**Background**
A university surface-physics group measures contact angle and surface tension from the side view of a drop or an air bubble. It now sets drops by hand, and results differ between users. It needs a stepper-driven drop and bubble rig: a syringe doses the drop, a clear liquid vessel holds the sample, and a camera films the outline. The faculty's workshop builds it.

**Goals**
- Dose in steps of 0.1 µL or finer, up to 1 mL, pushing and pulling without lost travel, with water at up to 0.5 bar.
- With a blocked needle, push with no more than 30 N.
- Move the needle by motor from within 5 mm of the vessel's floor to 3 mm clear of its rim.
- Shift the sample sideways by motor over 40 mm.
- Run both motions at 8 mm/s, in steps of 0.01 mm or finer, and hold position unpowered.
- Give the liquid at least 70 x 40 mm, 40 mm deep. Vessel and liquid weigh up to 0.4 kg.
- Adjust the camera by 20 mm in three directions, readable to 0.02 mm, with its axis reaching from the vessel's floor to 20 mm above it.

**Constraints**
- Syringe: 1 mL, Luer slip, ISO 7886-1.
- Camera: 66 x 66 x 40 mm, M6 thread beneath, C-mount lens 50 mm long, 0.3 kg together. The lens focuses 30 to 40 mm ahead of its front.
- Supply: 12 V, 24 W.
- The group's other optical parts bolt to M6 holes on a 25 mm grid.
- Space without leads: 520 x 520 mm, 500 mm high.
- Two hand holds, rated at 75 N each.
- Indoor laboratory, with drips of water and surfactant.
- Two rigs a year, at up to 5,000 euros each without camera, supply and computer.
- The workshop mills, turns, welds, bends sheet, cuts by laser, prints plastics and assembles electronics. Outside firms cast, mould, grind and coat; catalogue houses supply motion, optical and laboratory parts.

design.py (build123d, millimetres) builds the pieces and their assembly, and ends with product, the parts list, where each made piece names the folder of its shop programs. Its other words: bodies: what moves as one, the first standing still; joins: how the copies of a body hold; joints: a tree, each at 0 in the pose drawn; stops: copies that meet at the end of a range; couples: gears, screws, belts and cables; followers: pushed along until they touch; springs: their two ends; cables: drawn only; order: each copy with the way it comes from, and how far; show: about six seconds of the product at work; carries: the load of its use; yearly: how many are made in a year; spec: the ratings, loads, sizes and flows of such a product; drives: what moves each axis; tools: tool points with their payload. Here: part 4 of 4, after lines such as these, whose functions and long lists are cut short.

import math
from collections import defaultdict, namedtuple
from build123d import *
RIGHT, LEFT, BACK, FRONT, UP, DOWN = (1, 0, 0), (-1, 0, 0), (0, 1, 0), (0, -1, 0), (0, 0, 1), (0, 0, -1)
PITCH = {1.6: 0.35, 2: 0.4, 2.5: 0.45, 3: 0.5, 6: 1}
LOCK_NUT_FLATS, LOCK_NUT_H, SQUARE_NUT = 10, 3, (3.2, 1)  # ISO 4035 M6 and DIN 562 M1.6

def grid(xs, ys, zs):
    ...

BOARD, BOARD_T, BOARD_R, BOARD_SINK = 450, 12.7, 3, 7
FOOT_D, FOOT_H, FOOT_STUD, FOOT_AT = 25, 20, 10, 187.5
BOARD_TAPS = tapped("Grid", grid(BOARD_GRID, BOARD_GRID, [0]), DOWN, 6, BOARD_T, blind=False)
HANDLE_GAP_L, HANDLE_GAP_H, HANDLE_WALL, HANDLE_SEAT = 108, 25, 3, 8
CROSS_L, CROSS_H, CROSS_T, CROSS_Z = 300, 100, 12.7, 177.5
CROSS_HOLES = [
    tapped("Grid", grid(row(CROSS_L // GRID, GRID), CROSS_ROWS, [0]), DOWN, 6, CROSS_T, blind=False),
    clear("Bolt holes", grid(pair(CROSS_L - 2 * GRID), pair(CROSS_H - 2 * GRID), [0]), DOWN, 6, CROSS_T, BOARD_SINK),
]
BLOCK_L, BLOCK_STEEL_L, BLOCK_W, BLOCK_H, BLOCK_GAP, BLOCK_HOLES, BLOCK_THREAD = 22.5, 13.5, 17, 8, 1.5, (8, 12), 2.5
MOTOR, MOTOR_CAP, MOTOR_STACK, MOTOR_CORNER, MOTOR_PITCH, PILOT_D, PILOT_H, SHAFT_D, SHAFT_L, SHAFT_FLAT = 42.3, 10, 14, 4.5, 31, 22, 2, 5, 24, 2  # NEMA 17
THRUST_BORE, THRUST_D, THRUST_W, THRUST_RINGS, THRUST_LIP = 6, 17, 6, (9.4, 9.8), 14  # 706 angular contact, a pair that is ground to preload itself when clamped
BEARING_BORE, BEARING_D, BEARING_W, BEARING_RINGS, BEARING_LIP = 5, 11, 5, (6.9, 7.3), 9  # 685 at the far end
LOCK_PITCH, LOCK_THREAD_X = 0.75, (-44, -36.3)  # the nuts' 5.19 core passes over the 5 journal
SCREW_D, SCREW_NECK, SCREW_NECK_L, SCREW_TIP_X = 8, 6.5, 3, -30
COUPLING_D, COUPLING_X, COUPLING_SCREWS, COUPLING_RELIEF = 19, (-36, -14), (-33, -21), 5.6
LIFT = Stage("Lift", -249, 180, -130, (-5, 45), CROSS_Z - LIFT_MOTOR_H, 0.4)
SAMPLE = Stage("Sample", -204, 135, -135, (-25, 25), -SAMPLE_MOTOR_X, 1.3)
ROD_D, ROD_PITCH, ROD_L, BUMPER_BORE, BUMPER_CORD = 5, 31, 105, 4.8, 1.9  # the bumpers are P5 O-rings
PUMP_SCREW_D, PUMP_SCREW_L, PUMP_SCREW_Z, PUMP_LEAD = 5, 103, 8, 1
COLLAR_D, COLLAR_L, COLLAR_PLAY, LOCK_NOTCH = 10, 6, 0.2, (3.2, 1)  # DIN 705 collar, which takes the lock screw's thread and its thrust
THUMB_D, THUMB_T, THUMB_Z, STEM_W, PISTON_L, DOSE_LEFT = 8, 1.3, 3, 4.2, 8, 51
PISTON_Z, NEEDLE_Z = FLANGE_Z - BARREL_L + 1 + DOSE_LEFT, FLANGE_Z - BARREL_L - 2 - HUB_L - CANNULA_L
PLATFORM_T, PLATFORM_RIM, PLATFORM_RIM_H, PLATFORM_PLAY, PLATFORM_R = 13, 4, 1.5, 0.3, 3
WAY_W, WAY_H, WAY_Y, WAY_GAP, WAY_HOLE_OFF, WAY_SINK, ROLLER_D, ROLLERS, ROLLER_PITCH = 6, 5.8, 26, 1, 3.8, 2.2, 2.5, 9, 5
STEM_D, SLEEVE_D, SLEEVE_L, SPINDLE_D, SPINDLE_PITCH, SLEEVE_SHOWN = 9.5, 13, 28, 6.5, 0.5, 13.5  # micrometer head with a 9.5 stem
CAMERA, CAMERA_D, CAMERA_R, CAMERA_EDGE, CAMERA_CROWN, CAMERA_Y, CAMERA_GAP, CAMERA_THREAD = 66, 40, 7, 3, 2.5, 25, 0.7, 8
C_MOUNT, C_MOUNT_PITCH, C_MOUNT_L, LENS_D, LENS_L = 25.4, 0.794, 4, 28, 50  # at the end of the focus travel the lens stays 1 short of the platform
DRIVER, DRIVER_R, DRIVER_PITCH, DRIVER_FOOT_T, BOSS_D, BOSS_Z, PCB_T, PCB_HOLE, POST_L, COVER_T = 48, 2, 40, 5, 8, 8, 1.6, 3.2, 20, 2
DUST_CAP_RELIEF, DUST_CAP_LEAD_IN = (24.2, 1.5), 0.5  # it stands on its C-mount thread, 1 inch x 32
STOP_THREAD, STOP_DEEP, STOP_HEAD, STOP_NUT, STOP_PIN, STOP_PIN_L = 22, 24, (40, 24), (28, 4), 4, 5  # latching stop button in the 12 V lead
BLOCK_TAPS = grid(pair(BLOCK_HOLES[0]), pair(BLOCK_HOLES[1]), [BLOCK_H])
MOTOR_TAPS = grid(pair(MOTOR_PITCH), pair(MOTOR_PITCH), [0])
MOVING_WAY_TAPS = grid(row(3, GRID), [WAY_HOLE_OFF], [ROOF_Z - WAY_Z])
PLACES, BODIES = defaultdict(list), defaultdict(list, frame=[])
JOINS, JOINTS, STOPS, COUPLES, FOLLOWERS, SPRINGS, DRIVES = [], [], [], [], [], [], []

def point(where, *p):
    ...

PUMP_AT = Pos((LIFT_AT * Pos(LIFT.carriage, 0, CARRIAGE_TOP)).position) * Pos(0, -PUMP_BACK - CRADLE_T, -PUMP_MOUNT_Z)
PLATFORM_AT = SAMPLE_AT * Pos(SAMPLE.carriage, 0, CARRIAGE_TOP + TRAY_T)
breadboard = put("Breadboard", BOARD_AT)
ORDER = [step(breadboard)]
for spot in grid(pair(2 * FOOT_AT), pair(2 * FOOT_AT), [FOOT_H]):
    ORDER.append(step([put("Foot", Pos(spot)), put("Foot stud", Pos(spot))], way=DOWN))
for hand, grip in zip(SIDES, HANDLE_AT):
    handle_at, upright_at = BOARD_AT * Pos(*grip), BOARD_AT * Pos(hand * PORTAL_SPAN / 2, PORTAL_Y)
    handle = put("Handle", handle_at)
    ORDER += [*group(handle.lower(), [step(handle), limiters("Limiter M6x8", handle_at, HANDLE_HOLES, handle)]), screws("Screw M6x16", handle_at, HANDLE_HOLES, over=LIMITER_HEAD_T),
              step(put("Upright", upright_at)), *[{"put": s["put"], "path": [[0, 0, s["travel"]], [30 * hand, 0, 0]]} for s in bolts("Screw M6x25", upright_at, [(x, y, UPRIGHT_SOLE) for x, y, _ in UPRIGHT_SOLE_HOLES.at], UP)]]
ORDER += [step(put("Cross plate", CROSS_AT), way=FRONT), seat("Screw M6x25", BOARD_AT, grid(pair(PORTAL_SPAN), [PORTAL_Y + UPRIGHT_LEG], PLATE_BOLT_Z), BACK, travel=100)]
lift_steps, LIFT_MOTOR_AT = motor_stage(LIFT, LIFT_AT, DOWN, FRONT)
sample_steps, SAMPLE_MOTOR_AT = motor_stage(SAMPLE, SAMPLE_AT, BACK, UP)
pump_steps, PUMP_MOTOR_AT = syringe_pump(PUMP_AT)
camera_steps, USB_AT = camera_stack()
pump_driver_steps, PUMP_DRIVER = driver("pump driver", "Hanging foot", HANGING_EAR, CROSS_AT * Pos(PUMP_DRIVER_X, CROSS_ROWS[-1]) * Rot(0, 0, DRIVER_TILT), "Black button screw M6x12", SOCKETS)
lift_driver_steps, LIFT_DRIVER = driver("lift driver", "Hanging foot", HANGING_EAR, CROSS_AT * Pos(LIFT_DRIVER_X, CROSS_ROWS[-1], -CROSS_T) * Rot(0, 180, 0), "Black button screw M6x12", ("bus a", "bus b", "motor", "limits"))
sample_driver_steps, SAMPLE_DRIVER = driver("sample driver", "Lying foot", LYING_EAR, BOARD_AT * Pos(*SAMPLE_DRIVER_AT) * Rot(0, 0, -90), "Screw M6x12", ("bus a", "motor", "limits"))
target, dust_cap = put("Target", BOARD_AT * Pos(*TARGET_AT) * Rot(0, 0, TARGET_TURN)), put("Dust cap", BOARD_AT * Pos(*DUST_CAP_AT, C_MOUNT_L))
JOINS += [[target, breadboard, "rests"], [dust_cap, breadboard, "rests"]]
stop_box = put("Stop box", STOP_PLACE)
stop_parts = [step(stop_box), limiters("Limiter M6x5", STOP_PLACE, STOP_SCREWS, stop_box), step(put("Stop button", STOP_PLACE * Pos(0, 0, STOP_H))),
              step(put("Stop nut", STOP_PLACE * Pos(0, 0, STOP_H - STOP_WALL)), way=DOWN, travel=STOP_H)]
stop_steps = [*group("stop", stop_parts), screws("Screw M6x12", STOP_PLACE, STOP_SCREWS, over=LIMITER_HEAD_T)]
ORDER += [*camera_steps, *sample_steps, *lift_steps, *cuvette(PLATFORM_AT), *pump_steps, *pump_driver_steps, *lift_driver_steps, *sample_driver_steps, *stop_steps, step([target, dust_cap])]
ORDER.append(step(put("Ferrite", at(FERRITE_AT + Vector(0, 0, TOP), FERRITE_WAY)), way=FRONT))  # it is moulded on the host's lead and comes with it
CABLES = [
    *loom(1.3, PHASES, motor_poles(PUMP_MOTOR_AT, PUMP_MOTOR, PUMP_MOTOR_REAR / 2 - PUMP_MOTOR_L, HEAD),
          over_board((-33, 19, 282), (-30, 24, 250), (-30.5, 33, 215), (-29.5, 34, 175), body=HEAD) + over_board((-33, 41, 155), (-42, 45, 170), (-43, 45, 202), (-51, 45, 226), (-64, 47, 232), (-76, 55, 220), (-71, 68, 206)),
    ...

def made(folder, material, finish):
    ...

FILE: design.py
def bought(name, material, finish, grams, **more):
    return {"bought": name, "material": material, "finish": finish, "grams": grams, **more}


def threads(male, d, pitch, points, way, length):
    return [{"male": male, "d": d, "pitch": pitch, "from": list(p), "to": list(Vector(p) + Vector(way) * length)} for p in points]


def standard(piece):
    kind = "ISO7380" if "utton" in piece else "ISO4026" if piece.startswith("Set") else "ISO2338" if piece.startswith("Dowel") else "INSERT" if piece.startswith("Insert") else "ISO4762"
    finish = "brass" if kind == "INSERT" else "ground steel" if kind == "ISO2338" else "blackened steel" if piece.startswith("Black") else "stainless steel"
    return {"bought": f"{kind} {piece.split()[-1]}", "finish": finish}


ALLOY, BLACK, ORANGE = "aluminium 6061-T6", "#1b1b1f anodised", "#f26a1b plastic"
STEPPER = "NEMA stepper motor 17, 42 x 34, D shaft 5, 0.26 N m, 1.3 A"
PUMP_STEPPER = "non-captive lead screw stepper motor NEMA 16, 39 x 30, screw 5 x 1, 0.1 N m, 0.6 A"
ROLLER_GUIDE = "crossed roller guide, rails 60 and 90 long, with end screws, rollers 2.5, 0.5 kN"
THRUST_BEARING = "angular contact ball bearing 706, 6 x 17 x 6, 30 degrees, one of a matched pair with light preload, 2 kN"
LIMITER = "knurled compression limiter with head, heat-set"
MICROMETER = "micrometer head 0 to 25, 0.5 a turn, plain stem 9.5"
SYRINGE = "syringe 1 mL, Luer slip, ISO 7886-1, barrel 6.6"
STOP_BUTTON = "latching stop button for a 22 hole, one piece with nut, head 40, 1 normally closed contact, 12 V 3 A"
MICROSWITCH, RUBBER_FOOT = "subminiature microswitch with lever, roller, 13 x 6, 3 A, PCB", "rubber foot with stud 25 x 20, M6 x 10, 26 kg"


def stage_units(stage):
    length = SCREW_TIP_X - stage.end + BEARING_W
    screw = f"ground lead screw 8 x 1, {length} long, ends machined, with anti-backlash nut"
    guide = f"profile rail and carriage miniature 7, standard, {stage.rail} long, 0.98 kN"
    return {
        f"{stage.name} screw": bought(screw, "stainless steel 303", "ground steel", round(0.32 * length), threads=threads(True, THRUST_BORE, LOCK_PITCH, [(0, 0, LOCK_THREAD_X[0])], UP, LOCK_THREAD_X[1] - LOCK_THREAD_X[0])),
        f"{stage.name} nut": bought(screw, "phosphor bronze", "bronze", 16),
        f"{stage.name} rail": bought(guide, "bearing steel", "blackened steel", round(0.22 * stage.rail)),
        f"{stage.name} block": bought(guide, "bearing steel", "ground steel", 10, threads=threads(False, 2, PITCH[2], BLOCK_TAPS, DOWN, BLOCK_THREAD)),
    }


def stepper_units(kind, name, share):
    parts = {"front cap": ("die-cast aluminium", "aluminium", 26), "rear cap": ("die-cast aluminium", "aluminium", 25), "stator": ("laminated steel", "black paint", 80),
             "coils": ("copper", "copper", 30 * share), "bearing": ("bearing steel", "ground steel", 4), "socket": ("pa66", "white plastic", 1)}
    return {f"{kind} {part}": bought(name, material, finish, round(grams * share, 1)) for part, (material, finish, grams) in parts.items()}


PIECES = {
    "Breadboard": bought("optical breadboard 450 x 450 x 12.7, M6 on a 25 grid", ALLOY, BLACK, 6620, threads=threads(False, 6, PITCH[6], BOARD_TAPS.at, DOWN, BOARD_T)),
    "Cross plate": bought("optical breadboard 100 x 300 x 12.7, M6 on a 25 grid", ALLOY, BLACK, 970, threads=threads(False, 6, PITCH[6], CROSS_HOLES[0].at, DOWN, CROSS_T)),
    "Upright": made("upright", ALLOY, BLACK),
    "Handle": made("handle", "PA12", "black plastic"),
    "Stage foot": made("stage_foot", ALLOY, BLACK),
    "Lift base": made("lift_base", ALLOY, BLACK),
    "Sample base": made("sample_base", ALLOY, BLACK),
    "Motor bracket": made("motor_bracket", ALLOY, BLACK),
    "Motor plate": made("motor_plate", ALLOY, BLACK),
    "End block": made("end_block", ALLOY, BLACK),
    "Carriage": made("carriage", ALLOY, BLACK),
    "Retainer": made("retainer", "stainless steel 304", "stainless steel"),
    "Spacer": made("spacer", "stainless steel 303", "stainless steel"),
    "Cleat": made("cleat", "PETG", "black plastic"),
    "Pump frame": made("pump_frame", "PETG", ORANGE),
    "Pump cradle": made("pump_cradle", "PETG", ORANGE),
    "Pusher": made("pusher", "PETG", ORANGE),
    "Guide rod": made("guide_rod", "stainless steel 303", "stainless steel"),
    "Platform": made("platform", ALLOY, BLACK),
    "Drip tray": made("drip_tray", "stainless steel 304", "stainless steel"),
    "Front pane": made("long_pane", "acrylic", "clear"),
    "Diffuser pane": made("long_pane", "acrylic", "white plastic"),
    "End pane": made("end_pane", "acrylic", "clear"),
    "Floor pane": made("floor_pane", "acrylic", "white plastic"),
    "Stack plate": made("stack_plate", ALLOY, BLACK),
    "Slide base": made("slide_base", ALLOY, BLACK),
    "Slide table": made("slide_table", ALLOY, BLACK),
    "Spindle plate": made("spindle_plate", ALLOY, BLACK),
    "Spring plate": made("spring_plate", ALLOY, BLACK),
    "Micrometer clamp": made("clamp", ALLOY, BLACK),
    "Focus spring": made("focus_spring", "spring steel", "spring steel"),
    "Side spring": made("side_spring", "spring steel", "spring steel"),
    "Height spring": made("height_spring", "spring steel", "spring steel"),
    "Angle bracket": made("angle_bracket", ALLOY, BLACK),
    "Camera shelf": made("shelf", "PETG", "#2a2a2c plastic"),
    "Hanging foot": made("hanging_foot", "PETG", "black plastic"),
    "Lying foot": made("lying_foot", "PETG", "black plastic"),
    "Driver board": made("driver_board", "FR4", "#1c3f8f plastic"),
    "Driver cover": made("driver_cover", "PETG", "black plastic"),
    "Stop box": made("stop_box", "PETG", "#f2c81b plastic"),
    "Target": made("target", "acetal (POM)", "white plastic"),
    "Dust cap": made("dust_cap", "acetal (POM)", "black plastic") | {"threads": threads(True, C_MOUNT, C_MOUNT_PITCH, [(0, 0, -C_MOUNT_L)], UP, C_MOUNT_L - DUST_CAP_RELIEF[1])},
    **stage_units(LIFT), **stage_units(SAMPLE), **stepper_units("Motor", STEPPER, 1), **stepper_units("Pump motor", PUMP_STEPPER, 0.7),
    "Motor rotor": bought(STEPPER, "laminated steel", "ground steel", 50),
    "Pump rotor": bought(PUMP_STEPPER, "laminated steel", "ground steel", 32),
    "Pump screw": bought(PUMP_STEPPER, "stainless steel 303", "stainless steel", 14),
    "Coupling": bought("flexible beam coupling 19 x 22, bores 5 and 5, relieved", "aluminium", "aluminium", 14, threads=threads(False, 3, PITCH[3], grid([0], [COUPLING_D / 2], COUPLING_SCREWS), FRONT, (COUPLING_D - SHAFT_D) / 2)),
    "Bearing inner ring": {"bought": "BEARING 685"},
    "Bearing outer ring": {"bought": "BEARING 685"},
    "Thrust bearing inner ring": bought(THRUST_BEARING, "bearing steel", "ground steel", 1.8),
    "Thrust bearing outer ring": bought(THRUST_BEARING, "bearing steel", "ground steel", 4.2),
    "Lock nut": {"bought": f"ISO4035 M{THRUST_BORE}x{LOCK_PITCH}"},
    "Square nut": bought("square nut M1.6, DIN 562", "stainless steel 304", "stainless steel", 0.06, threads=threads(False, 1.6, PITCH[1.6], [(0, 0, 0)], UP, SQUARE_NUT[1])),
    "Collar": bought("shaft collar 5 x 10 x 6, M3, DIN 705 A", "stainless steel 303", "stainless steel", 2.6, threads=threads(False, 3, PITCH[3], [(0, -COLLAR_D / 2, 0)], BACK, (COLLAR_D - PUMP_SCREW_D) / 2)),
    "Pad": bought("self-adhesive rubber bumper 6.4 x 1.9, domed, 70 Shore A", "rubber", "clear", 0.04),
    "Limiter M3x14": bought(f"{LIMITER}, M3 x 14", "aluminium", "aluminium", 0.5),
    "Limiter M6x5": bought(f"{LIMITER}, M6 x 5", "aluminium", BLACK, 0.6),
    "Limiter M6x8": bought(f"{LIMITER}, M6 x 8", "aluminium", BLACK, 0.8),
    "Washer": {"bought": "ISO7089 M6", "finish": "stainless steel"},
    "Wide washer": bought("large washer M6, 18 x 1.6, ISO 7093", "stainless steel 304", "stainless steel", 2.8),
    "Switch": bought(MICROSWITCH, "pbt", "black plastic", 0.45),
    "Switch terminals": bought(MICROSWITCH, "brass", "silver-plated", 0.066),
    "Switch lever": bought(MICROSWITCH, "stainless steel 301", "stainless steel", 0.2),
    "Foot": bought(RUBBER_FOOT, "rubber", "black rubber", 9),
    "Foot stud": bought(RUBBER_FOOT, "zinc steel", "zinc steel", 8, threads=threads(True, 6, PITCH[6], [(0, 0, 0)], UP, FOOT_STUD)),
    "Barrel": bought(SYRINGE, "PP", "clear", 1.5),
    "Plunger": bought(SYRINGE, "PP", "#f0dde0 plastic", 0.9),
    "Piston": bought(SYRINGE, "rubber", "black rubber", 0.1),
    "Needle": bought("blunt dispensing needle 21 G x 1/4 inch, Luer hub", "stainless steel 304", "stainless steel", 0.3),
    "Cable tie": bought("cable tie 2.5 x 160, nylon, 80 N", "pa66", "black plastic", 0.45, flexible=True),
    "Lamp": {"bought": "LED 5", "finish": "white plastic"},
    "Bumper": {"bought": f"ORING {BUMPER_BORE}x{BUMPER_CORD}", "finish": "black rubber"},
    "Fixed way": bought(ROLLER_GUIDE, "bearing steel", "ground steel", 15),
    "Roller cage": bought(ROLLER_GUIDE, "bearing steel", "ground steel", 1.5),
    "Moving way": bought(ROLLER_GUIDE, "bearing steel", "ground steel", 22, threads=threads(False, 3, PITCH[3], MOVING_WAY_TAPS, DOWN, WAY_H)),
    "Micrometer sleeve": bought(MICROMETER, "steel", "#c9cad2 paint", 26, threads=threads(False, SPINDLE_D, SPINDLE_PITCH, [(0, 0, SLEEVE_L)], DOWN, 10)),
    "Micrometer thimble": bought(MICROMETER, "steel", "#d6d8e0 paint", 62, threads=threads(True, SPINDLE_D, SPINDLE_PITCH, [(0, 0, SLEEVE_L)], DOWN, 38)),
    "Camera": bought("USB microscope camera, C-mount, 5 V 1.5 W", "aluminium", "#1a27a8 paint", 230,
                     threads=threads(False, 6, PITCH[6], [(0, 0, 0)], UP, CAMERA_THREAD) + threads(False, C_MOUNT, C_MOUNT_PITCH, [(0, CAMERA_D / 2, CAMERA / 2)], FRONT, C_MOUNT_L + 2)),
    "Lens": bought("macro lens, C-mount", "aluminium", "black paint", 70, threads=threads(True, C_MOUNT, C_MOUNT_PITCH, [(0, 0, 0)], DOWN, C_MOUNT_L)),
    "USB plug": bought("USB B plug on its lead", "PVC", "black plastic", 8),
    "Plug 2": bought("JST PH plug, keyed, 2 poles, 2 A", "pa66", "black plastic", 0.1),
    "Plug 4": bought("JST PH plug, keyed, 4 poles, 2 A", "pa66", "black plastic", 0.2),
    "Plug 5": bought("JST PH plug, keyed, 5 poles, 2 A", "pa66", "black plastic", 0.2),
    "Plug 6": bought("JST PH plug, keyed, 6 poles, 2 A", "pa66", "black plastic", 0.3),
    "Supply plug": bought("screw terminal plug MC 1,5, keyed, 2 poles, 3.81, 1.5 mm2, 8 A", "pa66", "#5aa84a plastic", 1.5),
    "Supply tie": bought("cable tie 2.5 x 100, nylon, 80 N", "pa66", "#5aa84a plastic", 0.15, flexible=True),
    "Ferrite": bought("moulded ferrite sleeve on the host lead", "ferrite", "#3a3a40 plastic", 14),
    "Stop button": bought(STOP_BUTTON, "pa66", "#c8202c plastic", 35, threads=threads(True, STOP_THREAD, 1, [(0, 0, -STOP_DEEP)], UP, STOP_DEEP)),
    "Stop nut": bought(STOP_BUTTON, "pa66", "black plastic", 2, threads=threads(False, STOP_THREAD, 1, [(0, 0, 0)], DOWN, STOP_NUT[1])),
    "Post": bought("nickel-plated brass pillar M3 x 20, male and female", "brass", "nickel", 4.3,
                   threads=threads(True, 3, PITCH[3], [(0, 0, 0)], DOWN, 6) + threads(False, 3, PITCH[3], [(0, 0, POST_L)], DOWN, 6)),
}
PIECES["Motor front cap"]["threads"] = threads(False, 3, PITCH[3], MOTOR_TAPS, DOWN, 5)
PIECES |= {piece: standard(piece) for piece in PLACES if piece not in PIECES}

product = {
    "name": "Stepper-driven drop and bubble rig",
    "yearly": 2,
    "pieces": PIECES,
    "bodies": dict(BODIES),
    "joins": JOINS,
    "joints": JOINTS,
    "stops": STOPS,
    "couples": COUPLES,
    "followers": FOLLOWERS,
    "springs": SPRINGS,
    "drives": DRIVES,
    "tools": [{"on": "Needle-1", "at": point(PUMP_AT, 0, 0, NEEDLE_Z), "payload_kg": 0.01},
              {"on": "Platform-1", "at": point(PLATFORM_AT, 0, 0, PLATFORM_T), "payload_kg": 0.4}],
    "cables": CABLES,
    "order": ORDER,
    "show": [
        {"move": {"lift": 42, "plunger": 10}, "seconds": 1.2},
        {"move": {"sample": 22, "focus micrometer": -3600, "side micrometer": 2880, "height micrometer": -7200}, "seconds": 1.2},
        {"light": True, "move": {"lift": -1}, "seconds": 1},
        {"move": {"plunger": -25}, "seconds": 1.2},
        {"move": {"sample": -22}, "seconds": 1.2},
        {"move": {"lift": 0, "sample": 0, "plunger": 0, "focus micrometer": 0, "side micrometer": 0, "height micrometer": 0}, "seconds": 1},
    ],
    "carries": [{"on": ["Platform-1"], "newtons": 4}],
    "spec": {
        "grams": 14500,
        "volts": 12,
        "watts": 24,
        "loads": [{"on": "Handle-1", "newtons": 75, "way": list(UP), "at": point(PLACES["Handle"][0], 0, 0, HANDLE_GAP_H)}],
        "flows": [{"of": "water", "bar": 0.5, "in": point(PUMP_AT, 0, 0, PISTON_Z - DOSE_LEFT / 2), "out": point(PUMP_AT, 0, 0, NEEDLE_Z + 1), "bore": 0.4}],
    },
}
